**Kick-off: folding crop-spraying quadcopter, 20 litres**

Our farm-machinery dealers sell to spraying contractors who treat small, wet or steep fields that a tractor can't enter. They want a folding quadcopter that one pickup carries from field to field. We plan 400 a year.

**Flight**
- Payload 20 L or 20 kg.
- 32 kg dry, with its battery.
- Nine minutes in the air per battery, drawing no more than 7.5 kW in hover with a full tank.
- Peak thrust at least 1.5 times take-off weight.
- It must work from a 2.7 m square pad, measured over the turning rotors.

**Transport.** Folded, it must fit 1,050 x 850 mm on the load bed and stand 630 mm high, which the bed's cover fixes.

**Spraying.** Up to 4 L/min in total, in fine droplets of adjustable size.

**Turnaround.** Tank and battery are exchanged between flights without tools, and the tank without a spill. The tank must stay put under a 3 g upward jolt. The legs must take a 3 g landing with a full tank. A contractor must be able to change a broken arm with hand tools.

**Battery.** It takes the pack our dealers already stock: 51.8 V, 22 Ah, 8 kg, 252 x 79 mm at its shoulders and 322 mm tall without feet and handle, with a 29 mm groove down each side and a blade connector under a nose at its head.

**Environment.** Spray mist, fertiliser, dust, sun, 0 to 45 °C, and a hose-down every evening.

**Cost.** Works cost below 4,500 euros without the battery. At 400 a year, tooling counts as much as material.

**Our shop.** We are a machining and plastics-moulding firm. Our presses can't run carbon-filled plastics, and we do no laminating.

## Design

## What 20 litres asks of four rotors

The brief allows 32 kg dry. My sum of the pieces comes to about 36 kg, so I size everything for 56 kg at take-off. Each rotor then lifts 14 kg, or 137 N.

The pad limits the rotor. A blade reaching 494 mm from a pivot 44 mm off the axis sweeps a 1,076 mm circle, and the whole aircraft spans 2.40 x 2.44 m.

- Ideal power per rotor: 137^1.5 / √(2 × 1.2 × 0.909 m²) = 1.09 kW.
- With 68% rotor and 85% drive efficiency: 4 × 1.09 / 0.58 = 7.5 kW, just on the limit.
- Torque at about 2,300 rpm: 1,875 W × 0.85 / 241 rad/s = 6.6 N m.

A direct-drive outrunner rated at 7 N m and 12 N m peak fits, with no gearing to seal against spray. At 95 rpm/V it gives 0.1 N m/A, so hover takes 66 A of phase current from an 80 A controller, and the peak takes its full 120 A. Peak thrust is 14 × 12 / 6.6 = 25 kg a rotor. That 250 N is the load case for arms and frame. The lower 6001 bearing takes it, with a static rating of about 2.4 kN.

## Choices weighed

| Question | Taken | Rejected, and why |
|---|---|---|
| Rotor | 1,076 mm | 900 mm: 7.5 × 1,076/900 = 9.0 kW |
| Folded arms | front pair low, rear pair high, one above the other | All level: the second arm lies at least 50 mm further out (half a tray and half a tube), so 860 mm wide, and the blades share one plane |
| Frame | ladder sloped 15° nose-down | Level: each hinge block must reach 79 mm above or below the rail's axis, instead of 15 |
| Tank hold-down | two hooks on side lugs | Weight alone: it lifts at any jolt over 1 g |
| Tank | rotational moulding | Blow moulding: a dearer tool to spread over 400 tanks a year |
| Blades | glass-filled PBT, made thick | Carbon-filled: our presses can't run it |

## Arms that fold and still carry 160 N m

Lift at the fold is 250 N × 640 mm = 160 N m. The arm is a bought carbon tube, 40 x 2 mm. At the socket's mouth it sees 250 × 538 / 2,160 mm³ = 62 MPa, against several hundred for such a tube. A 30 mm tube with the same wall would bend 2.5 times as far.

The hinge pin stands upright, in line with the lift. The rotor's 3° lean and its torque push the arm toward its fold, with 250 × sin 3° × 0.64 + 12 = 20 N m, or 230 N on the lever. Pin and cradle are 88 mm apart, which puts 160 / 0.088 = 1.8 kN on the cradle. Two 5 mm dowels take it to the hinge block at 46 MPa in shear.

A red lever closes the socket into the cradle. An M8 set screw in the lever presses it on its stop, metal to metal. The catch is undercut 3°, so load draws it in. To open it, press the lever home, then pinch the catch. The front arms fold first, each into a plastic clip on the rail.

## Frame and legs

Each rail is a 60 x 25 x 2 mm box. Peak lift bends it by 250 N × 668 mm = 167 N m, which is about 40 MPa at the hose-clip hole near its middle, against 240 MPa for 6061-T6. Inserts back its walls at the corners, and the front arms' power leads run inside.

Each leg pair is one bent 25 x 1.5 mm tube. At 3 g a hoop takes 824 N, or 412 N a foot. Taken as a free leg, that is 412 × 160 / 614 mm³ = 107 MPa.

## A tank that drops in and is hooked down

The full tank with pumps weighs about 23 kg, so 3 g upward is 680 N, or 340 N a hook. Each hook turns on the rail's inner face and shuts over a lug with 1 mm of play. The lug lies straight above the pivot and the bill is undercut 5°, so load holds the hook shut. A sprung ball keeps it open or shut, leaving both hands for the tank.

The tank's wiring ends in one sealed plug, and its hoses in couplings that shut both ways. The battery slides down two guides until its shoulder rests on them, and a sprung pin in each locks it.

## Spraying

A spinning disc sets droplet size by speed. One hangs under each rear motor. For 2 L/min thrown at 14,000 rpm from a 45 mm radius, the power is 0.033 kg/s × (66 m/s)² = 145 W, or 0.10 N m; the bought motor gives 0.11. Two pumps of up to 3.5 L/min each feed them, dosed by a flow meter.

## Pieces, materials and processes

| Pieces | Material | Process, and what it asks |
|---|---|---|
| Rails | 6061-T6 | sawn box section, drilled |
| Hinge blocks, cross beams, sockets, lock parts, hubs, tank hooks | 6061-T6 | milled; pocket corners keep a cutter's radius |
| Motor bases, bell tops, atomizer bodies | 6061-T6 | turned, then drilled |
| Mount halves, heat sinks, leg sockets, rail inserts, straps | 6063-T6 | extruded; one section throughout, cut to length |
| Landing hoops | 6063-T6 | bent tube, one radius of 50 mm |
| Deck, pump and radar brackets | 5052-H32 | cut sheet, brackets bent |
| Nose, tail, arm-end shields | ASA | injection moulded with draft |
| Controller trays, neck covers, atomizer stems | PA6-GF30 | the same |
| Lamp covers; stow clips | PC; TPU | the same |
| Blades | PBT-GF30 | moulded over a bronze bush |
| Tank | HDPE | rotational moulding; openings cut afterwards |
| Necks, tank lugs | HDPE | turned, spin-welded |
| Battery and tank guides, tank stops | acetal | milled |

One socket serves all four arms, and each hinge block, turned over, serves front and rear of its side.

Bought: battery, motor kits, controllers, arm tubes, pumps, meter, couplings, valves, radars, camera and flight electronics.

## Leads and hose across a moving joint

Leads cross each fold in a 12 mm sleeve, clamped in the hinge block and sliding in a smooth bush in the socket. Inside the tube they lie in loose turns that give slack for folding, and a shock cord draws them back. Rear arms also carry the 8 mm spray hose. Two dowels end flush with the tube's bore, so no bolt crosses this way.

## Assembly and service

1. Bolt rails, beams and hinge blocks together; add guides, clips, hooks and legs.
2. Fit nose, tail and electronics.
3. Build each arm aside, pin it on, and plug it in while both bays are open.
4. Lower in the tested tank, set its rear stops, shut the hooks.
5. Close the covers; fit propellers and battery.

To change an arm, open its bay, part the plugs, free the loom and, at the rear, the hose, then draw the hinge pin.

A shorted motor feed could draw the pack's full 550 A, so each has a slow 100 A fuse on the power board, which carries the 98 A peak. The remote alone could start the rotors again while hands are near the blades. A latching stop button in the tail therefore cuts the flight controller's supply, and the speed controllers are set to stand still without its commands. It is pressed only once the remote has stopped the rotors, for it would stop them in the air too.

## Check against the brief

- Payload 20 L or 20 kg: met by the sizing, as the tank holds about 26 L, 13 between the rails and 13 above them; full-load flight to be tested.
- 32 kg dry: **missed**, about 36 kg estimated. All parts, bought ones too, must be searched for 4 kg; if they can't give it, will the buyer take a heavier aircraft?
- 7.5 kW in hover: **missed**, 7.5 calculated for the rotors alone, with nothing left for electronics and spray gear. At 32 kg dry the rotors need 7.5 × (52/56)^1.5 = 6.7 kW, and about 0.5 for that gear makes it 7.2, to be tested; if the weight stays, larger rotors and stronger motors must be worked out.
- Nine minutes: 51.8 × 22 / 7,500 = 9.1 min at full weight for the rotors alone, to the last of the charge; about 0.5 kW for electronics and spray gear makes it 8.5, so **missed** if the tank stays full; 32 kg dry would give 9.5. Weight falls while spraying: with the tank emptied evenly the rotors average 5.6 kW, which gives about 11 min with that gear, or 9 with a fifth of the charge kept for landing; to be tested.
- Thrust 1.5 times weight: 4 × 25 / 56 = 1.8 calculated; to be tested.
- Pad 2.7 m: met, 2.44 m.
- Folded size: met as drawn, about 945 x 760 x 625 mm; whether the 5 mm left in height covers the scatter of tank and bent legs must be worked out.
- 4 L/min: the pumps suffice; the disc motors have 0.01 N m left for seal and air drag, so full flow and droplets are to be tested, and stronger disc motors taken if they fall short.
- Tool-free exchange: met for the battery and the aircraft's own tank; for another tank the rear stops may have to be reset with a key, so **missed** there. Sprung stops must take up the difference between tanks and still hold a full one off the battery. No spill: to be tested.
- Tank at 3 g: the tank wall round the lug is the weakest place, at an estimated 16 MPa. HDPE yields at about 20, and at about 15 when 45 °C warm, so it isn't shown to hold: a thicker wall or wider lug must be worked out, then tested.
- 3 g landing: 107 of about 170 MPa for 6063-T6 on all four feet. On one hoop alone the sum doubles to 214, so a stronger tube must be worked out, then tested.
- Arm change with hand tools: met, with hex keys, a screwdriver, a 10 mm spanner, and pliers on the hinge pin's plain head.
- Dealers' battery: met; 0.5 mm of play a side on the guides' flanks and 1 mm on their faces.
- Weather and hose-down: potted drives, gasketed bays; to be tested, with fertiliser and at 0 and 45 °C too.
- Cost: not costed; parts and tooling must be, before release. The rotationally moulded tank, shared hinge parts and cut-to-length extrusions serve it.

Weak spots, all still open:

- Hover uses 6.6 of the motor's 7 N m. At 32 kg dry it would be 6.1; otherwise a stronger motor is needed.
- Blade flutter is estimated at only 1.2 times top speed when hot; an overspeed run must prove it.
- Each fold has one lock and no second one. Each lever needs a second catch, and a switch that keeps the rotors disarmed until both are shut.
- The stop button leaves the motor feeds live: only pulling the battery isolates them. A main contactor, opened by the button, must be worked out.
- The flight controller's whole supply runs through the stop button's one contact: should that fail in the air, all four rotors stop. The button needs a second contact, wired in parallel with the first.
- Nothing warns of an open tank hook. Each hook needs a switch of the same kind as the levers.
- The clips sit 119 mm from the hinge and hold with about 90 N. A 2 kg drive at 640 mm pulls 106 N at 1 g sideways, so two 25 mm webbing straps must come with the aircraft for the road. One goes across each folded pair, round its heat sinks, and ties the arm thrown outward to the one pressed into its clip; at 491 mm from the hinge that takes 26 N.

Open points, none of them in the model that follows yet, and all of which hold up its release: second catches, switches, the stop button's second contact and main contactor, sprung tank stops, road straps, the tank wall at its lugs, the legs, the folded height's scatter, the cost, and the weight with its hover power.

design.py (build123d, millimetres) builds the pieces and their assembly, and ends with product, the parts list, where each made piece names the folder of its shop programs. Its other words: bodies: what moves as one, the first standing still; joins: how the copies of a body hold; joints: a tree, each at 0 in the pose drawn; stops: copies that meet at the end of a range; followers: pushed along until they touch; springs: their two ends; cables: drawn only; order: each copy with the way it comes from, and how far; show: about six seconds of the product at work; carries: the load of its use; yearly: how many are made in a year; spec: the ratings, loads, sizes and flows of such a product; drives: what moves each axis; tools: tool points with their payload; balances: it walks, flies, swims or balances; tolerances: datums, sizes and fits that matter, by piece. Part 1 of 5:

FILE: design.py
import functools
import math

from build123d import *

# The nose points to +x. The ladder frame slopes nose-down; arms, battery and tail stand level.

# Frame: u along the rails, y across, w square to them
SLOPE, FRAME_Z = 15, 408
RAIL_END, RAIL_H, RAIL_W, RAIL_WALL, RAIL_OUT = 243, 60, 25, 2, 155
RAIL_IN, RAIL_Y = RAIL_OUT - RAIL_W, RAIL_OUT - RAIL_W / 2
BOLT_U, SCREW_U, BOLT_W = 228, 176, 21  # the four M6 of each corner
INSERT_START, INSERT_PLAY, INSERT_VOID = 166, 0.2, (16, 26)  # the play a side takes up the tolerance of both precision extrusions, and is filled with epoxy
BEAM_T, BEAM_WEB, BEAM_TAP, BEAM_EDGE = 12, 3, 16, 1.5  # round-edged flat bar, which clears the fillet under the nose's ledge
BEAM_POCKETS, BEAM_POCKET = (-72, 0, 72), (66, 48)
LEDGE_Y, BEAM_SCREW = (-92, -20, 20, 92), (112, 12)
HEEL_W, HEEL_PAD, HEEL_WASHER = -17, 0.8, (4.3, 12, 1)  # the nose's lower row of bolts, under the ledge's screws; the pads make up its wall's draft
LEG_D, LEG_WALL, LEG_BEND, LEG_W, LEG_SPLAY = 25, 1.5, 50, -60, 8
LEG_BOLT_U, LEG_START = (196, 216), 186
LEG_SLIT, LEG_LUG, PINCH_U, PINCH_W = 2, 8, (206, 227, 237), -81  # each socket is a split clamp: three M4 at 2.5 kN hold the hoop with over 100 N m
LEG_CORNERS = [(-338, 436), (-400, 278), (-310, LEG_D / 2), (-178, LEG_D / 2), (-103, 110), (100, 110), (175, LEG_D / 2), (300, LEG_D / 2), (356, 111), (314, 262)]  # x, z
CLIP_U, CLIP_BOLT_U, CLIP_BOLT_W, CLIP_T, CLIP_FOOT = 135, 14, 19, 16, 4
GUIDE_X, GUIDE_W, GUIDE_T, GUIDE_Z, PLUNGER_Z = -170, 28, 15, (335, 535), 514
GUIDE_LEAD = (4, 12)  # across and down: the guides' tops steer the pack in from the side too
GUIDE_PLAY = (0.5, 1)  # the pack's play a side, on a guide's flanks and on its face

# Arm folds: a along the arm, n toward the side to which it folds
PIN_X, PIN_Y, ARM_RISE, ARM_ANGLE, PIN_OFF = 238, 204, 79, 50, 24
FOLD = 180 - ARM_ANGLE
TUBE_D, TUBE_WALL, TUBE_START, ARM_LENGTH = 40, 2, 24, 640
PIN_D, BUSH_D, KNUCKLE_R, CHEEK_IN, CHEEK_OUT, CHEEK_END = 8, 10, 11, 25.1, 33, 48
FLANGE_T, BACK_T, WINDOW_A, WINDOW_D, WINDOW_T = 8, 12, 7, 24, 6
SLEEVE_R, SOCKET_BACK, SOCKET_END, SOCKET_WAY = 24, 18, 102, 30
TUBE_DOWEL, TUBE_DOWEL_A = (4, 6), 62  # two dowels clock the bonded tube, and end flush with its bore
LOOM_D, LOOM_N, LOOM_BEND, LOOM_END, CORD_D = 12, -27, 22, 110, 3  # the leads cross the fold in a sleeve: its lane, its bend, its end in the tube, and the cord that draws it back
LOCK_A, JAW_T, LEVER_T, CATCH_T, JAW_FLOOR, HOOK_FLOOR = 88, 26, 16, 8, -11.5, -16
JAW_N, JAW_SCREW_Z, JAW_DOWEL_Z, DOWEL, TIGHT = -30, 13, 24, (5, 20), 0.02  # a pin's hole is reamed TIGHT under its size
LEVER_PIN, CATCH_PIN, LATCH_SPRING = (-4, 33), (26, -22), (32, 48, -35)  # n, z; the spring's two ends and its height
KEEPER, LOCK_PIN_D, HOOK_UNDERCUT = (LEVER_PIN[0], -LEVER_PIN[1]), 5, 3  # the hook's face is undercut 3 degrees, so that load draws it in
LEVER_OPEN, CATCH_OPEN = 105, 10.5

# Drives: x along the arm from the rotor's axis, z from the tube's axis
ROTOR_LEAN, MOUNT_HALF, MOUNT_TOP = 3, 52, 36
CLAMP_X, CLAMP_Z, LUG_T, MOTOR_SCREW, SHIELD_SCREW = (42, 18), (26.3, -27), 8, (29, 29), (20.5, 15)
MOUNT_WALL, MOUNT_DOWEL, MOUNT_DOWEL_X = 3.5, (4, 6), 30  # a dowel through mount and tube sets the rotor's lean and keeps it
TRAY_X, TRAY_Z, TRAY_Y, TRAY_WALL = (-228, -56), (20, 38), 30.5, 2.5
SINK_X, LID_Y, SINK_ROOF, SINK_TOP = (-190, -108), 27.6, 55, 67
SIDE_Z, SINK_SCREW_X, LID_SCREW_X = 31, (-180, -140), (-211, -97)
EAR, EAR_D = (-82, 40), 18  # a round ear on each side of the tray takes the neck cover's second screw
STRAP_X, STRAP_SCREW, LEAD_X, ESC_SCREW_X, LAMP_X = -159, (14, 26), -100, (-182, -116), -207
SINK_SLOTS, SINK_SLOT, SINK_GROOVE, SINK_CUT = (-174, -146, -138, -130, -122), 3, (-166, -154), 59  # across the fins, and their floor
BELL_R, BELL_Z, BASE_T, SHAFT_D, BEARING_D, BEARING_T, BEARING_Z = 68, (11, 38, 41, 44), 7, 12, 28, 8, (4, 25)
STATOR_R, STATOR_Z, STATOR_SEAT, STATOR_SCREW_R, RING_R, RING_SCREW_R, VENT_R = 59, (14, 32), 38, 24, 63, 65.3, 54
HUB_SCREW, PIVOT_R, HUB_Z, POST_X, POST_Y = (11, 17), 44, (49, 59, 75), (19, 27), 17
BLADE_EYE, BLADE_ROOT, BLADE_T, BLADE_BOSS = 16.8, (18, 34), 7, (18, 11.5)  # the root narrows and thins into the blade between the two lengths
BLADE_BOLT, BOLT_SINK, BLADE_BUSH = (8, 25), 4, (12, 11.8)  # the bolt's shoulder stands in bored holes of hub and plate; the washers bear on the bush alone
PLATE_T, WASHER_T, HUB_PILOT = 5, 1.6, 16
BLADE_Z = HUB_Z[1] + WASHER_T + BLADE_BUSH[1] / 2
# along the blade, leading edge, trailing edge, thickness, pitch angle, droop
BLADE_ROWS = [(12, 11, -11, 7, 0, 0), (30, 14, -15, 6.5, 4, 0), (52, 19, -28, 6.2, 13, 1), (76, 24, -45, 6, 17, 2), (100, 27, -51, 6, 17, 3), (140, 29, -46, 5.8, 15, 3),
              (200, 29, -38, 5.7, 12, 2), (270, 26, -31, 5.7, 10, 1), (340, 22, -25, 5.4, 9, -1), (410, 16, -21, 4.4, 8, -3), (460, 10, -20, 3.5, 7, -5), (494, 1, -20, 2.4, 6, -7)]
HUB_TURN = (80, 105, -68, -90)
BLADE_SWEEP = ((8, -25), (21, -19), (-22, 4), (-12, 9))

# Atomizers
SPRAY_Y, CUP_R, CUP_Z, STEM_T = 46, 28, (-180, -142), 20
WAIST_R, COLLAR_R, COLLAR_Z, PORT_Z, SEAL_Z, SPRAY_MOTOR_Z, SPRAY_SCREW_R = 21, 26, (-242, -216), -230, -221, -170, 21
DISC_R, DISC_Z = 45, -254

# Covers: the nose in the frame's coordinates, the tail in the floor's
WALL, DRAFT, COVER_Y = 2.5, 1, 153
COVE, FOOT_COVE, SHUT_OFF = 1.3, 1, 4  # the mouldings' inside corners are rounded with half a wall, the feet of pods and pillars with less; the edges of their notches lean so far
NOSE_SEAM, NOSE_FLOOR, NOSE_TOP, NOSE_VALLEY, NOSE_HUMP = 34, -29, 113, 88, 107
NOSE_KNEE, NOSE_SLOPE = 325, 20
NOSE_FRONT = [(420, COVER_Y, 10), (457, 120, 10), (457, 78, 8), (436, 66, 6)]
POD, POD_TOP = (254, 128), 131
NOSE_PILLARS = [(262, 71, 72), (424, 108, 52)]  # u, y, top
DECK_BOSSES, DECK_W = [(u, y) for u in (282, 392) for y in (-84, 84)], -14
RADAR_HOLES, BRACKET_U, BRACKET_BEND, AERIAL, TRUNK = (30, 22), (400, 420), 70, (398, 132), (258, 0)
GROMMET, NOSE_GROMMET, TAIL_GROMMET, TRUNK_D = (28, 36), (316, 4), (-306, 480), 20
PAYLOAD, PAYLOAD_D, NOSE_WEEP, TAIL_WEEP = (256, -38), 16, (448, 100), (-280, 120)  # the tank's connector; drains at the lowest corners
TAIL_SEAM, TAIL_FLOOR, TAIL_DECK, TAIL_TOP, TAIL_FRONT = 503, 441, 559, 578, -208
TAIL_REAR = [(-338, COVER_Y, 20), (-383, 115, 20)]
NOTCH_X, NOTCH_Y, NOTCH_Z = -280, 66, 524
TAIL_PILLARS = [(-262, 100, 543), (-335, 78, 541)]
BOARD_X, BOARD_Y, BOARD_Z, BOARD_T, BOARD_SCREWS = (-322, -227), 88, 488, 2, [(x, y) for x in (-315, -243) for y in (-57, 57)]
PLUG_X, PLUG, BEACON_Z, BEACON_D, BEACON_BEZEL, BOARD_HOLE = -246, (20, 76), 488, 10, (48, 20), 3.9
PLUG_FLOAT, PLUG_EAR, PLUG_DEPTH = 1.5, 3, 23  # the socket's carrier floats so far each way; the ears of its base; the pack's pocket, from the notch

# Tank and battery
TANK_WALL, TANK_Y, SUMP_Y, TANK_PARTING, TANK_TOP, TANK_LAND, TANK_FLOOR = 3, 151, 122, 505, 585, 315, 140
FILLER, FILLER_D, FILLER_TOP, OUTLET_X, OUTLET_D, OUTLET_END = (-26, -85), 98, 610, -52, 62, 120
FILLER_LEAD, FILLER_GROOVE, FILLER_FLANK, FILLER_DEPTH, FILLER_PLAY = 8, 3.6, 15, 2.2, 0.3  # a coarse trapezoidal thread, off in under two turns; its grooves' width at the floor
TANK_INSERTS, LEVEL_SWITCH = [(x, y) for x in (70, 128) for y in (-96, 96)], (-52, 78)
TANK_LUG, TANK_LUG_D, TANK_LUG_H, TANK_LUG_HOLE = (30, 2), 26, 8.5, 10  # u, w: a lug on each flank, behind the rail and abreast of the tank's centre of mass
TANK_HOOK_PIVOT, TANK_HOOK_T, TANK_HOOK_OPEN, TANK_HOOK_GAP = (TANK_LUG[0], -22), 8, 35, 0.2  # a hook on each rail's inner face shuts over it and holds the tank down
DETENT_R, DETENT_HOLE = 25, 3.5  # a sprung ball in the hook drops into one hole of the rail when it is shut, and into another when it is open
PUMP_X, PUMP_Y, PUMP_PORT_Z, PUMP_SCREWS, METER_SCREW_Z = 54, 74, 212, (23, (186, 238)), 240
PUMP_AXIS, PUMP_PORT_Y, PUMP_OUTLET = 33, 40, (13.16, 9)  # the ports, from the pump's foot and from its middle; its outlet is G1/4
BATTERY_X, BATTERY_Y, BATTERY_Z = (-203, -126), 124, (236, 535, 558)
LATCH_D, LATCH_PITCH, LATCH_PIN, LATCH_TRAVEL, LATCH_THREAD, LATCH_HEX = 10, 1, 5, 5, 17, (13, 6)  # an index plunger in each guide locks the pack down

# Leads, and where each passes its sealing grommet: x, y, diameter
POWER_D, TRUNK_LEAD_D, CAN_D, SPRAY_LEAD_D, SENSOR_D, WEEP_D = 4.5, 4, 3.5, 5, 2.5, 3
ARM_LEADS = [(0, 5, POWER_D), (0, -5, POWER_D), (-6, 0, CAN_D), (6, 0, SPRAY_LEAD_D)]
RAIL_LEADS = [(-1.65, 2.85, POWER_D), (-1.65, -2.85, POWER_D), (3.3, 0, TRUNK_LEAD_D)]
LEAD_HOLE, TRAY_LEADS = 18, [(2, 3.2, POWER_D), (2, -3.2, POWER_D), (-3.5, 0, CAN_D), (-3, 5.3, CORD_D)]
LOOM_LEADS = [(0, 3.2), (0, -3.2), (-3.2, 0), (2.8, 0)]  # the arm's leads in their sleeve: toward the outside of its bend, and up
FLOOR_LEADS = [(0, -3, SENSOR_D), (0, 3, SENSOR_D)]

CLINCH = {3: (4.2, 6.3, 1.5), 4: (5.4, 7.9, 2)}  # self-clinching nuts by thread: the sheet's hole, the nut's diameter and its height
CUT, KEEP = Mode.SUBTRACT, Mode.INTERSECT


def sin(angle):
    return math.sin(math.radians(angle))


def cos(angle):
    return math.cos(math.radians(angle))


def tan(angle):
    return math.tan(math.radians(angle))


def polar(radius, angle):
    return radius * cos(angle), radius * sin(angle)


def pair(x, y):
    """The four places (+-x, +-y)."""
    return [(i * x, j * y) for i in (-1, 1) for j in (-1, 1)]


def both(half):
    """An outline that is symmetric about its first axis, from one half."""
    return [*half, *[(p[0], -p[1], *p[2:]) for p in reversed(half)]]


def across(half):
    """An outline that is symmetric about its second axis, from one half."""
    return [*half, *[(-p[0], *p[1:]) for p in reversed(half)]]


def inset(points, by):
    """The outline moved inward; a corner's radius follows it."""
    turn = math.copysign(1, sum(p[0] * q[1] - q[0] * p[1] for p, q in zip(points, points[1:] + points[:1])))
    moved = []
    for before, p, after in zip(points[-1:] + points[:-1], points, points[1:] + points[:1]):
        a, b = (Vector(p[:2]) - Vector(before[:2])).normalized(), (Vector(after[:2]) - Vector(p[:2])).normalized()
        shift = Vector(-a.Y - b.Y, a.X + b.X) * (turn * by / (1 + a.dot(b)))
        radius = [max(p[2] - by * turn * math.copysign(1, a.cross(b).Z), 0.5)] if len(p) > 2 else []
        moved.append((p[0] + shift.X, p[1] + shift.Y, *radius))
    return moved


def outline(points):
    """A face through corners (x, y) or (x, y, radius)."""
    corners = []
    for before, p, after in zip(points[-1:] + points[:-1], points, points[1:] + points[:1]):
        here = Vector(p[:2])
        if len(p) > 2:
            a, b = (Vector(before[:2]) - here).normalized(), (Vector(after[:2]) - here).normalized()
            half = a.get_angle(b) / 2
            corners.append([here + a * (p[2] / tan(half)), here + (a + b).normalized() * (p[2] / sin(half) - p[2]), here + b * (p[2] / tan(half))])
        else:
            corners.append([here])
    edges = []
    for corner, following in zip(corners, corners[1:] + corners[:1]):
        if len(corner) == 3:
            edges.append(Edge.make_three_point_arc(*corner))
        if (corner[-1] - following[0]).length > 1e-6:
            edges.append(Edge.make_line(corner[-1], following[0]))
    return Face(Wire(edges))


def box(x0, x1, y0, y1, *radius):
    return [(x0, y0, *radius), (x1, y0, *radius), (x1, y1, *radius), (x0, y1, *radius)]


def slab(points, start, end, plane=Plane.XY, mode=Mode.ADD):
    """Extrudes an outline between two offsets of a plane."""
    face = points if isinstance(points, Face) else outline(points)
    extrude(plane.offset(start) * face, amount=end - start, dir=plane.z_dir, mode=mode)


def taper(points, start, end, draft=DRAFT, plane=Plane.XY, mode=Mode.ADD):
    """The same with draft: the outline holds at start and draws in toward end."""
    loft([plane.offset(start) * outline(points), plane.offset(end) * outline(inset(points, abs(end - start) * tan(draft)))], ruled=True, mode=mode)


def rod(places, d, start, end, plane=Plane.XY, mode=Mode.ADD, draft=0):
    """Round bosses along a plane's normal, d across at start."""
    for place in places:
        foot = Plane(plane.from_local_coords((*place, start)), plane.x_dir, plane.z_dir * math.copysign(1, end - start))
        height = abs(end - start)
        add(Solid.make_cone(d / 2, d / 2 - height * tan(draft), height, foot) if draft else Solid.make_cylinder(d / 2, height, foot), mode=mode)


def bore(places, d, start, end, plane=Plane.XY, draft=0):
    rod(places, d, start, end, plane, CUT, draft)


def lead_in(places, d, mouth, way, size=0.5, plane=Plane.XY):
    """Chamfers the mouth of a bore that goes in along way."""
    bore(places, d + 2 * size, mouth, mouth + way * (size + 0.2), plane, 45)


def turned(profile, mode=Mode.ADD, at=(0, 0)):
    """Revolves a profile (radius, z) about an upright axis."""
    revolve(Pos(*at) * (Plane.XZ * outline(profile)), Axis((*at, 0), (0, 0, 1)), mode=mode)


def creases(part):
    """Its edges at which two faces meet at an angle."""
    faces = [(face, face.edges()) for face in part.faces()]
    normals = {edge: [face.normal_at(edge @ 0.5) for face, edges in faces if edge in edges] for edge in part.edges()}
    return [edge for edge, ways in normals.items() if len(ways) == 2 and ways[0].get_angle(ways[1]) > 5]


def eased(room, radius, mouth):
    """The room in a moulding, with its corners rounded; the edges of its open side, which faces along mouth, stay square."""
    with BuildPart(mode=Mode.PRIVATE) as rounded:
        add(room)
        rim = rounded.faces().sort_by(Axis((0, 0, 0), mouth))[-1].edges()
        fillet([edge for edge in creases(rounded.part) if edge not in rim and not edge.is_interior], radius)
    return rounded.part


def hexagon(flats):
    return [polar(flats / 2 / cos(30), 60 * k) for k in range(6)]


AXIS = [(0, 0)]
ABOVE, BELOW = (0, 0, 1), (0, 0, -1)
END = Plane.YZ  # sketch in (y, z), extrude along +x
SIDE = Plane.XZ  # sketch in (x, z), extrude along -y
FRAME = Location((0, 0, FRAME_Z), (0, SLOPE, 0))


def on_frame(u, w):
    """The x and z of a point of the frame."""
    return u * cos(SLOPE) + w * sin(SLOPE), FRAME_Z - u * sin(SLOPE) + w * cos(SLOPE)


def to_frame(x, z):
    return x * cos(SLOPE) - (z - FRAME_Z) * sin(SLOPE), x * sin(SLOPE) + (z - FRAME_Z) * cos(SLOPE)


# ---------------------------------------------------------------- covers
BEAM_FACE = BOLT_U + BEAM_T / 2
NOSE_COVER_PLAN = both([(216, 96), (203, 110), (203, COVER_Y), *NOSE_FRONT])
NOSE_HOUSING_PLAN = both([(BEAM_FACE, RAIL_IN - 2), (RAIL_END + 2, RAIL_IN - 1, COVE), (RAIL_END + 2, COVER_Y), *NOSE_FRONT])
TAIL_COVER_PLAN = both([(TAIL_FRONT, COVER_Y), *TAIL_REAR])
LIP_IN, LIP_H = 1.3, 2.5  # the housings' lip stands in a rebate of the covers all round
GASKET_FREE, GASKET_FITTED, GASKET_LEG = 2, 1.4, 1.5  # a foam gasket lies on the lip and hangs inside it


def tail_plan(z):
    """The tail housing at a height: its front lies on the sloping cross beam."""
    def front(u):
        return -u / cos(SLOPE) + (z - FRAME_Z) * tan(SLOPE)
    lean = (TAIL_SEAM - z) * tan(2 * DRAFT)
    rear = inset(TAIL_COVER_PLAN, lean)[1:3]
    return both([(front(BEAM_FACE), RAIL_IN - 2 - lean), (front(RAIL_END + 2), RAIL_IN - 1 - lean, COVE), (front(RAIL_END + 2), rear[0][1]), *rear])


@functools.cache
def nose_skin(wall):
    """The nose cover's outer body, or with a wall the room in it."""
    with BuildPart() as skin:
        taper(inset(NOSE_COVER_PLAN, wall), NOSE_SEAM - 0.1 * wall, NOSE_TOP + 5, 2 * DRAFT)
        slab(inset([(180, 0), (180, NOSE_TOP), (NOSE_KNEE, NOSE_TOP, 30), (470, NOSE_TOP - (470 - NOSE_KNEE) * tan(NOSE_SLOPE)), (470, 0)], wall), -170, 170, SIDE, KEEP)
        for slope in (0, NOSE_SLOPE):  # bevel along the shoulders
            slab(inset(across([(170, -200), (170, -48), (140, 7)]), wall), -250, 250, Plane((NOSE_KNEE, 0, NOSE_TOP), (0, 1, 0), (cos(slope), 0, -sin(slope))), KEEP)
        valley = across([(36, NOSE_HUMP), (58, NOSE_VALLEY, 8), (82, NOSE_VALLEY, 8), (110, NOSE_TOP + 3), (110, 150)])
        slab(inset(valley, -wall), 180, 470, END, CUT)
        slab(inset([(180, NOSE_VALLEY + 2), (230, NOSE_VALLEY + 2), (266, NOSE_HUMP + 3), (180, NOSE_HUMP + 3)], -wall), -64, 64, SIDE, CUT)
        for side in (-1, 1):  # antenna pods
            loft([Pos(POD[0], side * POD[1], z) * Face(Wire([Edge.make_ellipse(a - wall, b - wall)]))
                  for z, a, b in ((NOSE_TOP - 4, 32, 16.8), (POD_TOP - wall, 30, 16))], ruled=True)
    return skin.part


@functools.cache
def nose_tub(wall):
    with BuildPart() as tub:
        taper(inset(NOSE_HOUSING_PLAN, wall), NOSE_SEAM + 0.1 * wall, NOSE_FLOOR + wall)
    return tub.part


@functools.cache
def tail_skin(wall):
    with BuildPart() as skin:
        taper(inset(TAIL_COVER_PLAN, wall), TAIL_SEAM - 0.1 * wall, TAIL_TOP + 5, 2 * DRAFT)
        slab(inset([(-198, 470), (-198, 551), (-236, TAIL_TOP, 16), (-298, TAIL_TOP, 24), (-338, 557, 24), (-364, 550, 40), (-392, 518), (-392, 470)], wall), -170, 170, SIDE, KEEP)
        slab(inset(across([(92, TAIL_DECK, 20), (108, 564, 20), (128, TAIL_TOP + 3), (128, 610)]), -wall), -400, -190, END, CUT)
        slab(inset(across([(170, 470), (170, 522), (143, TAIL_TOP + 4)]), wall), -400, -190, END, KEEP)  # bevel along the shoulders
        with BuildPart():  # the hump on the deck
            slab(inset([(-270, 512), (-270, 567), (-352, 567, 30), (-379, 530), (-379, 512)], wall), -70, 70, SIDE)
            slab(inset(across([(62, 500), (62, 524), (32, 572)]), wall), -400, -260, END, KEEP)
        taper(inset(box(NOTCH_X, -180, -NOTCH_Y, NOTCH_Y), -wall), NOTCH_Z - wall, 600, -5, mode=CUT)  # takes the battery's nose
        taper(inset(both([(-228, 84), (-206, 122), (-180, 122)]), -wall), TAIL_SEAM + 10 - wall, 600, -2 * DRAFT, mode=CUT)  # the front is scooped out between the shoulders
    return skin.part


@functools.cache
def tail_tub(wall):
    with BuildPart() as tub:
        loft([Pos(0, 0, z) * outline(inset(tail_plan(z), wall)) for z in (TAIL_FLOOR + wall, TAIL_SEAM + 0.1 * wall)], ruled=True)
        slab(inset([(-190, 420), (-312, 420), (-396, 488), (-396, 520), (-190, 520)], wall), -170, 170, SIDE, KEEP)
    return tub.part


def cover_bosses(pillars, skin, reach):
    """Screw bosses that hang from a cover's roof."""
    with BuildPart() as bosses:
        for x, y, top in pillars:
            rod([(x, y), (x, -y)], 6.6, top, top + reach, draft=-0.5)
            bore([(x, y), (x, -y)], 2.8, top, top + reach, draft=0.5)
        add(skin, mode=KEEP)
    return bosses.part


def pillar_pins(places, floor):
    """The room in the hollow pillars through which a cover's screws go up."""
    with BuildPart(mode=Mode.PRIVATE) as pins:
        for x, y, top in places:
            rod([(x, y), (x, -y)], 8, top - 3, floor - 2, draft=-1.1)
    return pins.part.solids()


def board_pins():
    """The room in the board's posts."""
    with BuildPart(mode=Mode.PRIVATE) as pins:
        rod(BOARD_SCREWS, 4.2, BOARD_Z - 15, TAIL_FLOOR - 1, draft=-DRAFT)
    return pins.part.solids()


def pillars(places, floor):
    for x, y, top in places:
        rod([(x, y), (x, -y)], 12, top, floor + 1, draft=-1.1)
        bore([(x, y), (x, -y)], 4, top - 3, top)


def rim(plan, seam, room):
    """A shelf closes the housing out to its cover's outline, and carries the lip."""
    with BuildPart() as ring:
        slab(plan, seam - WALL, seam)
        add(room, mode=CUT)
        with BuildPart():
            slab(inset(plan, LIP_IN + 0.1), seam - 1, seam + LIP_H)
            slab(inset(plan, WALL + 0.03), seam - 1, seam + LIP_H, mode=CUT)
    return ring.part


def rebate(plan, seam):
    taper(inset(plan, LIP_IN - 0.1), seam, seam + LIP_H + GASKET_FITTED, mode=CUT)


def make_gasket(plan, seam):
    top = seam + LIP_H
    with BuildPart() as gasket:
        slab(inset(plan, LIP_IN + 0.1), top, top + GASKET_FREE)
        slab(inset(plan, WALL + 0.03), top - GASKET_LEG, top)
        slab(inset(plan, WALL + GASKET_LEG), seam, top + GASKET_FREE, mode=CUT)
    return gasket.part


def plug_plan(grown, x=0):
    """The outline of the battery's connector, grown all round."""
    return inset(box(x - PLUG[0] / 2, x + PLUG[0] / 2, -PLUG[1] / 2, PLUG[1] / 2, 2), -grown)


def oval(x, z, width, height):
    return box(x - width / 2, x + width / 2, z - height / 2, z + height / 2, width / 2)


NOSE_FACE = Plane((NOSE_FRONT[-1][0], 0, NOSE_SEAM), (0, 1, 0), (cos(DRAFT), 0, -sin(DRAFT)))  # the wall that carries the camera
CAMERA_DROP, CAMERA_SCREW_Y = -26, 20
TAIL_WALL = Plane((FRAME * Pos(-BEAM_FACE, 0)).position, (0, 1, 0), (cos(SLOPE), 0, -sin(SLOPE)))  # sketch in (y, w)
RAIL_WAY, RAIL_WAY_D = [(139.5, 0), (-139.5, 0)], 16
TAIL_FACE = Plane((TAIL_REAR[-1][0], 0, TAIL_SEAM), (0, -1, 0), (-cos(2 * DRAFT), 0, -sin(2 * DRAFT)))
BUTTON, BUTTON_D, BUTTON_DEEP = (-50, -13), 16, 27  # the stop button's place on that face, its thread and its depth
BRACKET_HOLES = [(u, y) for u in BRACKET_U for y in (-20, 20)]
AERIALS = [(AERIAL[0], y) for y in (-AERIAL[1], AERIAL[1])]
FLOOR_BOSS = 9
HEEL_SEAT = BEAM_FACE + WALL + 1.1  # a land, square to each lower bolt, for its washer
HEEL_HOLES = [(y, HEEL_W) for y in LEDGE_Y]
GUSSET, GUSSET_T, GUSSET_Y = (12, 28), 1.4, 8  # along the floor and up the wall, on both sides of each lower bolt


def make_nose_cover():
    with BuildPart() as cover:
        add(nose_skin(0))
        fillet([edge for edge in creases(cover.part) if edge.is_interior], FOOT_COVE)
        add(eased(nose_skin(WALL), COVE, BELOW), mode=CUT)
        rebate(NOSE_COVER_PLAN, NOSE_SEAM)
        add(cover_bosses(NOSE_PILLARS, nose_skin(WALL / 2), 45))
    return cover.part


def nose_moulding():
    with BuildPart() as housing:
        add(nose_tub(0))
        taper(box(BOLT_U - 7, BEAM_FACE + 1, -124, 124), NOSE_SEAM, RAIL_H / 2)  # hangs on the cross beam
        fillet(housing.edges().filter_by_position(Axis.Z, RAIL_H / 2 - 0.1, RAIL_H / 2 + 0.1).filter_by(lambda edge: edge.is_interior), COVE)
        add(eased(nose_tub(WALL), COVE, ABOVE), mode=CUT)
        add(rim(NOSE_COVER_PLAN, NOSE_SEAM, nose_tub(WALL / 2)))
        bore([(BOLT_U, y) for y in LEDGE_Y], 4.5, RAIL_H / 2, NOSE_SEAM)
        with BuildPart():
            u, w = BEAM_FACE + WALL, NOSE_FLOOR + WALL
            for y in (bolt + k * GUSSET_Y for bolt in LEDGE_Y for k in (-1, 1)):
                taper(box(u - 1, u + GUSSET[0] + 1, y - GUSSET_T / 2, y + GUSSET_T / 2), w - 1, w + GUSSET[1], 0.5)
            slab([(u - 1, w - 1), (u + GUSSET[0], w - 1), (u + GUSSET[0], w), (u, w + GUSSET[1]), (u - 1, w + GUSSET[1])], -RAIL_IN, RAIL_IN, SIDE, KEEP)
        for y in LEDGE_Y:
            slab(box(u - 1, HEEL_SEAT, y - GUSSET_Y, y + GUSSET_Y), w - 1, HEEL_W + 7)
        with BuildPart():
            pillars(NOSE_PILLARS, NOSE_FLOOR)
        fillet(housing.edges(Select.NEW), FOOT_COVE)
        add(pillar_pins(NOSE_PILLARS, NOSE_FLOOR), mode=CUT)
        rod(DECK_BOSSES, 7, DECK_W, NOSE_FLOOR + 1, draft=-DRAFT)
        bore(DECK_BOSSES, 2.4, DECK_W, NOSE_FLOOR + WALL, draft=0.5)
        rod(BRACKET_HOLES, 7, NOSE_FLOOR + FLOOR_BOSS, NOSE_FLOOR + 1, draft=-DRAFT)
        bore(BRACKET_HOLES, 2.4, NOSE_FLOOR + FLOOR_BOSS, NOSE_FLOOR, draft=-0.5)
        bore(AERIALS, 6.5, NOSE_FLOOR, NOSE_FLOOR + WALL)
        bore([TRUNK], TRUNK_D, NOSE_FLOOR, NOSE_FLOOR + WALL)
        bore([PAYLOAD], PAYLOAD_D + 0.2, NOSE_FLOOR, NOSE_FLOOR + WALL)
        bore(both([NOSE_WEEP]), WEEP_D, NOSE_FLOOR, NOSE_FLOOR + WALL)
        for start, end in ((-160, -145), (145, 160)):
            slab(oval(*NOSE_GROMMET, *GROMMET), start, end, SIDE, CUT)
    return housing.part


def make_nose_housing():
    with BuildPart() as housing:
        add(nose_moulding())
        bore(RAIL_WAY, RAIL_WAY_D, RAIL_END, RAIL_END + 8, END)
        bore(HEEL_HOLES, 4.5, BEAM_FACE, BEAM_FACE + 5, END)
        bore([(y, CAMERA_DROP) for y in (-CAMERA_SCREW_Y, CAMERA_SCREW_Y)], 3.4, 1, -4, NOSE_FACE)
        bore([(0, CAMERA_DROP)], 8, 1, -4, NOSE_FACE)
    return housing.part


def make_tail_cover():
    with BuildPart() as cover:
        add(tail_skin(0))
        fillet([edge for edge in creases(cover.part) if edge.is_interior], COVE)
        add(eased(tail_skin(WALL), COVE, BELOW), mode=CUT)
        rebate(TAIL_COVER_PLAN, TAIL_SEAM)
        add(cover_bosses(TAIL_PILLARS, tail_skin(WALL / 2), 40))
        slab(plug_plan(PLUG_FLOAT + 0.5, PLUG_X), NOTCH_Z - WALL, NOTCH_Z, mode=CUT)
    return cover.part


def tail_moulding():
    with BuildPart() as housing:
        add(tail_tub(0))
        add(eased(tail_tub(WALL), COVE, ABOVE), mode=CUT)
        add(rim(TAIL_COVER_PLAN, TAIL_SEAM, tail_tub(WALL / 2)))
        under_shelf = housing.edges().filter_by_position(Axis.Z, TAIL_SEAM - WALL - 0.1, TAIL_SEAM - WALL + 0.1)
        fillet(under_shelf.filter_by(lambda edge: edge.is_interior).sort_by(Axis.X)[-1], COVE)  # where the front wall carries the shelf
        with BuildPart():
            pillars(TAIL_PILLARS, TAIL_FLOOR)
            rod(BOARD_SCREWS, 7.5, BOARD_Z, TAIL_FLOOR + 1, draft=-DRAFT)
            bore(BOARD_SCREWS, 2.9, BOARD_Z, BOARD_Z - 13, draft=0.5)
            slab(inset([(-190, 420), (-312, 420), (-396, 488), (-396, 600), (-190, 600)], WALL / 2), -170, 170, SIDE, KEEP)
        fillet(housing.edges(Select.NEW), FOOT_COVE)
        add([*board_pins(), *pillar_pins(TAIL_PILLARS, TAIL_FLOOR)], mode=CUT)
        bore(both([TAIL_WEEP]), WEEP_D, TAIL_FLOOR, TAIL_FLOOR + WALL)
        for start, end in ((-160, -145), (145, 160)):
            slab(oval(*TAIL_GROMMET, *GROMMET), start, end, SIDE, CUT)
    return housing.part


def make_tail_housing():
    with BuildPart() as housing:
        add(tail_moulding())
        bore(pair(*BEAM_SCREW), 4.5, 1, -4, TAIL_WALL)
        bore(RAIL_WAY, RAIL_WAY_D, BEAM_FACE - RAIL_END, BEAM_FACE - RAIL_END - 8, TAIL_WALL)
        bore([(0, BEACON_Z - TAIL_SEAM)], BEACON_D + 0.2, 1, -4, TAIL_FACE)
        bore([BUTTON], BUTTON_D + 0.2, 1, -4, TAIL_FACE)
    return housing.part


# ---------------------------------------------------------------- tank
def rail_top(x):
    return FRAME_Z + RAIL_H / 2 / cos(SLOPE) - x * tan(SLOPE)


TANK_SIDE = [(-130, TANK_FLOOR), (6, TANK_FLOOR), (47, TANK_LAND, 11), (178, TANK_LAND), (220, TANK_PARTING), (145, 568, 70), (45, TANK_TOP, 200), (-130, TANK_TOP)]
TANK_PLAN = both([(-120, 100), (-84, TANK_Y), (177, TANK_Y), (240, 103)])
TANK_EDGE, TANK_ROOT, NECK_WALL, NECK_FLANGE, NECK_RELIEF = 9, 5, 6, 3, 5
TANK_CORNERS = [Vector(x, 0, z) for x, z, *_ in TANK_SIDE[3:6]]
TANK_CHEST, TANK_BROW = (Plane(TANK_CORNERS[1], way := TANK_CORNERS[1 + k] - TANK_CORNERS[1], Vector(0, k, 0).cross(way)) for k in (-1, 1))
# a sunk panel on the front slope and a grip in the wall under it: plane, floor, mouth, depth
TANK_PANELS = [(TANK_BROW, both([(17, 74, 5), (48, 110, 5)]), inset(both([(17, 74, 5), (48, 110, 5)]), -5), 3), (TANK_CHEST, box(28, 42, -74, 74, 5), box(22, 80, -80, 80, 11), 6)]
SUMP_FLANK = [(SUMP_Y - 8, 90), (SUMP_Y, 500)]  # y, z
TANK_OPENINGS = [(FILLER, FILLER_D - NECK_WALL, TANK_TOP, -1), ((OUTLET_X, 0), OUTLET_D - NECK_WALL, TANK_FLOOR, 1), (LEVEL_SWITCH, 20, TANK_FLOOR, 1)]  # cut after moulding


@functools.cache
def tank_skin(wall):
    with BuildPart() as skin:
        for end in (TANK_FLOOR - 10, TANK_TOP + 10):
            taper(inset(TANK_PLAN, wall), TANK_PARTING, end, 1.2)
        slab(inset(TANK_SIDE, wall), -170, 170, SIDE, KEEP)
        for side in (-1, 1):  # the shoulders lie on the rails
            with BuildPart(mode=CUT):
                slab(inset([(-140, rail_top(-140)), (240, rail_top(240)), (240, 100), (-140, 100)], -wall), -180, 180, SIDE)
                slab(inset([(side * y, z) for y, z in (*SUMP_FLANK, (175, 500), (175, 90))], -wall), -150, 250, END, KEEP)
        fillet([edge for edge in creases(skin.part) if edge.is_interior], TANK_ROOT + wall)
        fillet(creases(skin.part), TANK_EDGE - wall)
        for plane, floor, mouth, depth in TANK_PANELS:
            loft([plane.offset(z - wall) * outline(inset(points, -0.35 * wall)) for points, z in ((floor, -depth), (mouth, 0.2))], ruled=True, mode=CUT)
        for place in TANK_INSERTS:  # the wall closes round each insert
            turned([(0, TANK_LAND - 1), (3 + wall, TANK_LAND - 1), (3 + wall, TANK_LAND + 8 + wall, *[wall] * (wall > 0)), (0, TANK_LAND + 8 + wall)], CUT, place)
    return skin.part


def lug_seat(side):
    """On the tank's flank, looking outward."""
    (x, z), (low, high) = on_frame(*TANK_LUG), (Vector(0, side * y, z) for y, z in SUMP_FLANK)
    rise = high - low
    return Plane(low + rise * ((z - low.Z) / rise.Z) + Vector(x, 0, 0), (1, 0, 0), rise.cross(Vector(side, 0, 0)))


def make_tank():
    with BuildPart() as tank:
        add(tank_skin(0))
        add(tank_skin(TANK_WALL), mode=CUT)
        for place, d, z, way in TANK_OPENINGS:
            bore([place], d, z, z + way * (TANK_WALL + 1))
        for side in (-1, 1):
            bore(AXIS, TANK_LUG_HOLE, 1, -TANK_WALL - 1, lug_seat(side))
    return tank.part


TANK_LUG_SPIGOT, TANK_LUG_CHAMFER = (TANK_LUG_HOLE - 0.1) / 2, 1
TANK_LUG_PROFILE = [(0, -TANK_WALL), (TANK_LUG_SPIGOT - 0.5, -TANK_WALL), (TANK_LUG_SPIGOT, 0.5 - TANK_WALL), (TANK_LUG_SPIGOT, 0), (TANK_LUG_D / 2, 0),
                    (TANK_LUG_D / 2, TANK_LUG_H - TANK_LUG_CHAMFER), (TANK_LUG_D / 2 - TANK_LUG_CHAMFER, TANK_LUG_H), (0, TANK_LUG_H)]


def make_tank_lug():
    """Spin-welded into the tank, as the necks are; z = 0 lies on the tank's wall."""
    with BuildPart() as piece:
        turned(TANK_LUG_PROFILE)
    return piece.part


FILLER_NECK, OUTLET_NECK = (FILLER_D, FILLER_TOP - TANK_TOP), (OUTLET_D, TANK_FLOOR - OUTLET_END)


FILLER_RELIEF = (7, 2.5, 1.25)  # wide and deep, and half the length of its 45 degree flank, on which the thread ends without a feather
NECK_START = NECK_FLANGE + FILLER_RELIEF[0] / 2  # the filler's thread runs out in the middle of its relief


def neck_profile(d, height, wide=NECK_RELIEF, deep=2, bevel=0):
    """A threaded neck, spin-welded into the tank; z = 0 lies on the tank's wall."""
    r, spigot, relief = d / 2, (d - NECK_WALL - 0.1) / 2, NECK_FLANGE + wide
    return [(r - NECK_WALL, height), (r - deep, height), (r, height - deep), (r, relief + bevel), (r - deep, relief - bevel), (r - deep, NECK_FLANGE), (r + 3, NECK_FLANGE), (r + 3, 0),
            (spigot, 0), (spigot, -TANK_WALL), (r - NECK_WALL, -TANK_WALL)]


def filler_groove(floor, mouth, start, turns):
    """The filler's right-hand thread groove, between two radii; it begins on +x at the height start."""
    wide = FILLER_GROOVE + 2 * abs(mouth - floor) * tan(FILLER_FLANK)
    section = SIDE * outline(both([(floor, FILLER_GROOVE / 2), (mouth, wide / 2)]))
    turn = Solid.sweep(section, Wire([Edge.make_helix(FILLER_LEAD, FILLER_LEAD, floor)]), is_frenet=True)
    for n in range(turns):
        add(Pos(0, 0, start + n * FILLER_LEAD) * turn, mode=CUT)


def make_filler_neck():  # a piece of its own, so that its thread can be cut
    r = FILLER_D / 2
    with BuildPart() as neck:
        turned(neck_profile(*FILLER_NECK, *FILLER_RELIEF))
        filler_groove(r - FILLER_DEPTH, r + 0.5, NECK_START, 3)
    return neck.part


def make_outlet_neck():
    with BuildPart() as neck:
        turned(neck_profile(*OUTLET_NECK))
    return neck.part


SEAL_T, SEAL_FREE, STRAINER_T, CAP_CREST, VENT_HOLE = 2, 2.5, 1.8, 1.65, 4
CAP_SKIRT, CAP_PARTING, OUTLET_SKIRT, OUTLET_PARTING = 21, -4, 18, -3
DRAIN_D, DRAIN_T = 16.66, 11
CAP_ROOT, CAP_BORE, CAP_RELIEF, CAP_PILOT = FILLER_D + 2 * FILLER_PLAY, FILLER_D + 1, 6, 4  # a plain pilot squares the cap before its thread bites
CAP_START, CAP_TURN = -SEAL_T - CAP_RELIEF / 2 - 2 * FILLER_LEAD, 25  # its thread ends in the middle of its relief; how it stands when tight
CAP_BEVEL = 2.4  # the thread begins and ends on a 45 degree flank, without a feather
CAP_FLANKS = [[(CAP_BORE / 2, z - way * CAP_BEVEL / 2), (CAP_BORE / 2 - CAP_BEVEL, z + way * CAP_BEVEL / 2)] for z, way in ((CAP_PILOT - CAP_SKIRT, 1), (-SEAL_T - CAP_RELIEF, -1))]


def lug(profile, thick, angle):
    """A radial rib that thins upward from its foot."""
    with BuildPart(mode=Mode.PRIVATE) as rib:
        slab(profile, -thick, thick, SIDE)
        foot = min(z for _, z in profile)
        slab(across([(thick / 2, foot), (thick / 2 - 30 * tan(DRAFT), foot + 30)]), 0, 100, END, KEEP)
    add(rib.part.rotate(Axis.Z, angle))


def filler_moulding():
    """z = 0 is the seat of its seal."""
    r = FILLER_D / 2
    with BuildPart() as cap:
        turned([(0, 9), (30, 8), (r - 5.7, 1), (r - 5.5, 0), (r - CAP_CREST - 0.2, 0), (r - CAP_CREST, -CAP_SKIRT), (r + 3.4, -CAP_SKIRT), (r + 3.6, CAP_PARTING), (r + 10, CAP_PARTING), (r + 9.8, -1.8), (r + 3, -1.4), (r + 2.4, 0.8),
                (r + 0.5, 2.4), (r - 3, 2.8), (30.6, 10.5), (0, 11.5)])
        for k in range(4):  # grip lugs
            lug([(r - 6, 3), (r + 1, 1), (r + 2, -3), (r + 8, CAP_PARTING), (r + 17, CAP_PARTING), (r + 16.9, 3), (r + 8, 11), (r - 5, 12)], 3, 90 * k)
        bore(AXIS, VENT_HOLE, 8, 12, draft=-DRAFT)
    return cap.part


def make_filler_cap():
    with BuildPart() as cap:
        add(filler_moulding())
        for end, flank in zip((-CAP_SKIRT, -SEAL_T), CAP_FLANKS):  # the pilot and the thread's relief
            turned([(0, end), (CAP_BORE / 2, end), *flank, (0, flank[-1][1])], CUT)
        filler_groove(CAP_ROOT / 2, FILLER_D / 2 - FILLER_DEPTH, CAP_START, 2)
    return cap.part


def outlet_moulding():
    r = OUTLET_D / 2
    with BuildPart() as cap:
        turned([(0, 0), (20.8, 0), (21, 1.7), (22.4, 1.7), (23.03, 1.1), (23.05, 0), (r - CAP_CREST - 0.2, 0), (r - CAP_CREST, OUTLET_SKIRT), (r + 2.6, OUTLET_SKIRT), (r + 2.9, OUTLET_PARTING), (11.6, OUTLET_PARTING), (11.5, -DRAIN_T), (0, -DRAIN_T)])
        bore(AXIS, 14.6, 0, -DRAIN_T, draft=-DRAFT)
        for k in range(6):
            lug([(r + 2, OUTLET_PARTING), (r + 8, OUTLET_PARTING), (r + 7.7, OUTLET_SKIRT), (r + 2, OUTLET_SKIRT)], 3, 60 * k)
    return cap.part


def make_outlet_cap():
    with BuildPart() as cap:
        add(outlet_moulding())
        bore(AXIS, OUTLET_D, SEAL_T, OUTLET_SKIRT)  # M62 x 3
        bore(AXIS, DRAIN_D, 0, -DRAIN_T)  # G3/8
    return cap.part


PUMP_PLATE_T, PUMP_PLATE_Y, PUMP_PLATE_LOW, PUMP_PLATE_END = 2, 112, 172, 140
PUMP_HOLES = [(s * PUMP_Y + k * PUMP_SCREWS[0], z) for s in (-1, 1) for k in (-1, 1) for z in PUMP_SCREWS[1]]
METER_HOLES = [(y, METER_SCREW_Z) for y in (-14, 14)]
PUMP_WINDOW = (68, 132, -72, 72, 8)
INSERT_HOLE, BRACKET_WASHER = 7.5, (5.3, 15, 2)  # wide holes under thick washers take up the scatter of the tank's inserts, 2.4 over their diagonal


def make_pump_bracket():
    t, x = PUMP_PLATE_T, PUMP_X
    with BuildPart() as bracket:
        slab([(x - t, PUMP_PLATE_LOW), (x, PUMP_PLATE_LOW), (x, TANK_LAND - t, t), (PUMP_PLATE_END, TANK_LAND - t), (PUMP_PLATE_END, TANK_LAND), (x - t, TANK_LAND, 2 * t)], -PUMP_PLATE_Y, PUMP_PLATE_Y, SIDE)
        bore(TANK_INSERTS, INSERT_HOLE, TANK_LAND - t, TANK_LAND)
        slab(box(*PUMP_WINDOW), TANK_LAND - t, TANK_LAND, mode=CUT)
        bore(PUMP_HOLES + METER_HOLES, CLINCH[4][0], x - t, x, END)
    return bracket.part

# ---------------------------------------------------------------- propellers
def blade_sections(hand):
    """Upper, camber and lower line of each section, from the trailing edge to the leading edge. hand 1 turns anticlockwise."""
    sections = []
    for x, lead, trail, thick, pitch, droop in BLADE_ROWS:
        lines, round_root = ([], [], []), max(0, 1 - x / 60)
        for f in (1, 0.85, 0.68, 0.5, 0.33, 0.18, 0.07, 0.02):
            y = lead + (trail - lead) * f
            half = 0.45 + (thick / 2 - 0.45) * ((1 - round_root) * 2.6 * math.sqrt(f) * (1 - f) + round_root * 2 * math.sqrt(f * (1 - f)))
            z = droop + y * tan(pitch) + (1 - round_root) * 0.14 * (lead - trail) * f * (1 - f) * min(pitch / 8, 1)
            for line, way in zip(lines, (1, 0, -1)):
                line.append(Vector(x, hand * y, z + way * half))
        sections.append((*lines, Vector(x, hand * lead, droop + lead * tan(pitch))))
    return sections


def blade(hand):
    with BuildPart() as piece:
        loft([Face(Wire([Edge.make_spline([*upper, nose, *lower[::-1]], parameters=list(range(17))), Edge.make_line(lower[0], upper[0])]))
              for upper, _, lower, nose in blade_sections(hand)])
        with BuildPart():  # the root is solid, with a boss round its bush
            for way in (-1, 1):
                taper(both([(BLADE_ROOT[1], BLADE_EYE - 3), (BLADE_ROOT[0], BLADE_EYE), (-BLADE_EYE, BLADE_EYE, BLADE_EYE - 0.4)]), 0, way * BLADE_T / 2)
            slab(both([(BLADE_ROOT[1] + 1, 2.4), (BLADE_ROOT[0] - 2, BLADE_T / 2 + 0.2), (-20, BLADE_T / 2 + 0.2)]), -20, 20, SIDE, KEEP)
        for way in (-1, 1):
            rod(AXIS, BLADE_BOSS[0], 0, way * BLADE_BOSS[1] / 2, draft=DRAFT)
        bore(AXIS, BLADE_BUSH[0], -BLADE_BOSS[1], BLADE_BOSS[1])
    return piece.part


def make_blade_bush():
    """Knurled outside, and moulded into the blade's eye."""
    d, half = BLADE_BUSH[0], BLADE_BUSH[1] / 2
    with BuildPart() as bush:
        rod(AXIS, d, -half, half)
        bore(AXIS, BLADE_BOLT[0], -half, half)
        for way in (-1, 1):
            lead_in(AXIS, BLADE_BOLT[0], way * half, -way, 0.3)
    return bush.part


def make_blade_ccw():
    return blade(1)


def make_blade_cw():
    return blade(-1)


POST_SCREW_X, POST_TAP, HUB_FOOT_Y, HUB_BAR_Y = sum(POST_X) / 2, 10, 23, 12
PIVOT_HOLES, PIVOT_POSITION = [(-PIVOT_R, 0), (PIVOT_R, 0)], 0.03  # and the zone in which each must lie
HUB_TIP = [(POST_X[1], HUB_BAR_Y, 3.5), (PIVOT_R + HUB_BAR_Y, HUB_BAR_Y, HUB_BAR_Y)]
HUB_FOOT = both([*[(-p[0], *p[1:]) for p in HUB_TIP[::-1]], (-POST_X[1], HUB_FOOT_Y, 6), (POST_X[1], HUB_FOOT_Y, 6), *HUB_TIP])
HUB_BAR = both([(POST_X[0], POST_Y, 1), (POST_X[1], POST_Y, 1), *HUB_TIP])


def make_hub():
    foot, bar, post = HUB_Z
    with BuildPart() as hub:
        slab(HUB_FOOT, BELL_Z[3], foot)
        for way in (-1, 1):  # the posts carry the top plate and stop the folded blades
            slab([(way * p[0], *p[1:]) for p in HUB_BAR], foot, bar)
            slab(box(way * POST_X[0], way * POST_X[1], -POST_Y, POST_Y, 1), foot, post)
        bore(pair(*HUB_SCREW), 4.5, BELL_Z[3], bar)
        bore(PIVOT_HOLES, 6, BELL_Z[3], bar)
        bore(PIVOT_HOLES, BLADE_BOLT[0], bar - BOLT_SINK, bar)
        lead_in(PIVOT_HOLES, BLADE_BOLT[0], bar, -1, 0.3)
        bore([(-POST_SCREW_X, 0), (POST_SCREW_X, 0)], 4, post, post - POST_TAP)
        bore(AXIS, HUB_PILOT, BELL_Z[3], foot)
        lead_in(AXIS, HUB_PILOT, BELL_Z[3], 1)
    return hub.part


HUB_PLATE = box(-PIVOT_R - 13, PIVOT_R + 13, -13, 13, 13)


def make_hub_plate():
    with BuildPart() as plate:
        slab(HUB_PLATE, 0, PLATE_T)
        bore(PIVOT_HOLES, BLADE_BOLT[0], 0, PLATE_T)
        bore([(-POST_SCREW_X, 0), (POST_SCREW_X, 0)], 4.5, 0, PLATE_T)
    return plate.part


# ---------------------------------------------------------------- landing hoops
def hoop_path():
    """The corners of a hoop in its own plane: along the rails, and down from the sockets."""
    corners = [to_frame(x, z) for x, z in LEG_CORNERS]
    flat = [(u, (w - LEG_W) / cos(LEG_SPLAY)) for u, w in corners]
    return [(-LEG_START, 0), (flat[0][0], 0), *flat[1:-1], (flat[-1][0], 0), (LEG_START, 0)]


def hoop(side):
    with BuildPart() as piece:
        with BuildLine() as path:
            FilletPolyline(*hoop_path(), radius=LEG_BEND)
        with BuildSketch(END.offset(-LEG_START)):
            Circle(LEG_D / 2)
            Circle(LEG_D / 2 - LEG_WALL, mode=CUT)
        sweep(path=path.wire())
        bore([(k * u, 0) for k in (-1, 1) for u in LEG_BOLT_U], 5.5, -15, 15, Plane((0, 0, 0), (1, 0, 0), (0, cos(LEG_SPLAY), -side * sin(LEG_SPLAY))))
    return piece.part


def make_hoop_left():
    return hoop(1)


def make_hoop_right():
    return hoop(-1)


# ---------------------------------------------------------------- frame
CORNER_HOLES = [(u, w) for u in (SCREW_U, BOLT_U) for w in (-BOLT_W, BOLT_W)]
CLIP_HOLES = [(k * (CLIP_U + d), -k * CLIP_BOLT_W) for k in (-1, 1) for d in (-CLIP_BOLT_U, CLIP_BOLT_U)]
HOSE_CLIP_U, BUFFER = (-126, -4), (-50, 14)  # under the rail; u and w on its inner face
RIVET_HOLE, RIVET_HEAD = 6, 0.5
STOP_Z, STOP_SCREW_X, STOP_H, STOP_T, STOP_SINK, STOP_RECESS = 418, (-90, -72), 24, 7, (10, 3), (8, 0.7)  # the tank's rear stops
STOP_SLIDE = 4  # each way in their slots: the tank's length scatters by 1%, or 3 mm
STOP_HOLES = [to_frame(x, STOP_Z) for x in STOP_SCREW_X]
INNER_NUTS = [BUFFER, *STOP_HOLES, TANK_HOOK_PIVOT]
DETENT_PLACES = [polar(DETENT_R, angle) for angle in (TANK_HOOK_OPEN, 0)]  # from the hook's pivot: shut, and open
DETENT_HOLES = [(TANK_HOOK_PIVOT[0] + u, TANK_HOOK_PIVOT[1] + w) for u, w in DETENT_PLACES]


def rail(side):
    """side: 1 where +y is outboard."""
    with BuildPart() as piece:
        section = box(-RAIL_W / 2, RAIL_W / 2, -RAIL_H / 2, RAIL_H / 2)
        slab(section, -RAIL_END, RAIL_END, END)
        slab(inset(section, RAIL_WALL), -RAIL_END, RAIL_END, END, CUT)
        bore([(k * u, w) for k in (-1, 1) for u, w in CORNER_HOLES], 6.6, -RAIL_W, RAIL_W, SIDE)
        bore(CLIP_HOLES, RIVET_HOLE, 0, -side * RAIL_W, SIDE)
        bore(INNER_NUTS, RIVET_HOLE, 0, side * RAIL_W, SIDE)
        bore(DETENT_HOLES, DETENT_HOLE, 0, side * RAIL_W, SIDE)
        bore([(k * u, 0) for k in (-1, 1) for u in LEG_BOLT_U], 5.5, -RAIL_H / 2, -RAIL_H / 2 + RAIL_WALL)
        bore([(u, 0) for u in HOSE_CLIP_U], RIVET_HOLE, -RAIL_H / 2, -RAIL_H / 2 + RAIL_WALL)
    return piece.part


def make_rail_left():
    return rail(1)


def make_rail_right():
    return rail(-1)


INSERT_SECTION = inset(box(-RAIL_W / 2, RAIL_W / 2, -RAIL_H / 2, RAIL_H / 2, 3), RAIL_WALL + INSERT_PLAY)
INSERT_WAY = box(-INSERT_VOID[0] / 2, INSERT_VOID[0] / 2, -INSERT_VOID[1] / 2, INSERT_VOID[1] / 2, 4)


def make_rail_insert():
    """Backs the rail's walls at a corner; the cables pass through it."""
    with BuildPart() as insert:
        slab(INSERT_SECTION, INSERT_START, RAIL_END, END)
        slab(INSERT_WAY, INSERT_START, RAIL_END, END, CUT)
        for u, w in CORNER_HOLES:
            bore([(u, w)], 6.6 if u == BOLT_U else 6, -RAIL_W, RAIL_W, SIDE)
        bore([(u, 0) for u in LEG_BOLT_U], 5, -RAIL_H / 2, 0)
    return insert.part


def make_cross_beam():
    """x across the aircraft, y along w; its flat back lies on z = 0."""
    with BuildPart() as beam:
        slab(box(-RAIL_IN, RAIL_IN, -RAIL_H / 2, RAIL_H / 2), 0, BEAM_T)
        fillet(beam.edges().filter_by(Axis.X), BEAM_EDGE)
        for x in BEAM_POCKETS:
            slab(box(x - BEAM_POCKET[0] / 2, x + BEAM_POCKET[0] / 2, -BEAM_POCKET[1] / 2, BEAM_POCKET[1] / 2 - 4, 6), BEAM_WEB, BEAM_T, mode=CUT)
        bore(pair(*BEAM_SCREW), 4, 0, BEAM_T)
        bore(HEEL_HOLES, 4.5, 0, BEAM_WEB)
        for way in (-1, 1):
            bore([(w, BEAM_T / 2) for w in (-BOLT_W, BOLT_W)], 6, way * RAIL_IN, way * (RAIL_IN - BEAM_TAP), END)
        bore([(y, BEAM_T / 2) for y in LEDGE_Y], 4, -RAIL_H / 2, 0, SIDE)
    return beam.part


TANK_STOP, TANK_LANE = BEAM_FACE - 195, 121  # the tank's front wall from the beam's back; its flanks from the middle
TANK_GUIDE = [(98, BEAM_T), (RAIL_IN - 0.2, BEAM_T), (RAIL_IN - 0.2, 64), (TANK_LANE, 64, 5), (TANK_LANE, TANK_STOP, 5.5), (98, TANK_STOP, 3)]
TANK_GUIDE_H, TANK_GUIDE_SEAT, TANK_GUIDE_SINK = 40, BEAM_T + 9, 7.5
TANK_GUIDE_HOLES = [(BEAM_SCREW[0], k * BEAM_SCREW[1]) for k in (-1, 1)]


def make_tank_guide():
    """Stands in a front corner of the frame, in the cross beam's coordinates; the tank slides down the rails' slope against it."""
    with BuildPart() as guide:
        slab(TANK_GUIDE, -TANK_GUIDE_H / 2, TANK_GUIDE_H / 2, SIDE)
        bore(TANK_GUIDE_HOLES, 4.5, BEAM_T, TANK_GUIDE_SEAT)
        bore(TANK_GUIDE_HOLES, TANK_GUIDE_SINK, TANK_GUIDE_SEAT, TANK_STOP + 1)
    return guide.part


def stop_slot(start, end, width):
    return box(start - STOP_SLIDE - width / 2, end + STOP_SLIDE + width / 2, -width / 2, width / 2, width / 2)


def make_tank_stop():
    """Is set 1 behind the rear bevel of its own tank and keeps it off the battery; y = 0 lies on the rail's inner face."""
    with BuildPart() as stop:
        slab([(-119, 0), (-119, -24, 1), (-114.8, -24, 2), (-102.8, -STOP_T, 5.5), (-60, -STOP_T, 2), (-60, 0)], -STOP_H / 2, STOP_H / 2)
        for x in STOP_SCREW_X:
            slab(stop_slot(x, x, 4.5), 0, STOP_T, SIDE, CUT)
        slab(stop_slot(*STOP_SCREW_X, STOP_SINK[0]), STOP_T - STOP_SINK[1], STOP_T, SIDE, CUT)
        slab(stop_slot(*STOP_SCREW_X, STOP_RECESS[0]), 0, STOP_RECESS[1], SIDE, CUT)  # takes the rivet nuts' heads
    return stop.part


HOOK_SPACER, HOOK_WASHER = (4.3, 8, 4), HEEL_WASHER  # the screw clamps both on the rivet nut, and the hook turns on the spacer
TANK_HOOK_BORE, TANK_HOOK_SINK, TANK_HOOK_WEB = 8.2, 12.5, 4.2
TANK_HOOK_HUB, TANK_HOOK_THROAT, TANK_HOOK_BACK, TANK_HOOK_TOP = 8, 16, 27, 46
BILL_TIP, BILL_PLAY, BILL_UNDERCUT = -7, 1, 5  # the bill reaches past the lug's middle and is undercut, so that load draws it in
BILL = [(u, TANK_LUG[1] - TANK_HOOK_PIVOT[1] + (TANK_LUG_D / 2 + BILL_PLAY) / cos(BILL_UNDERCUT) + u * tan(BILL_UNDERCUT)) for u in (TANK_HOOK_THROAT, BILL_TIP)]
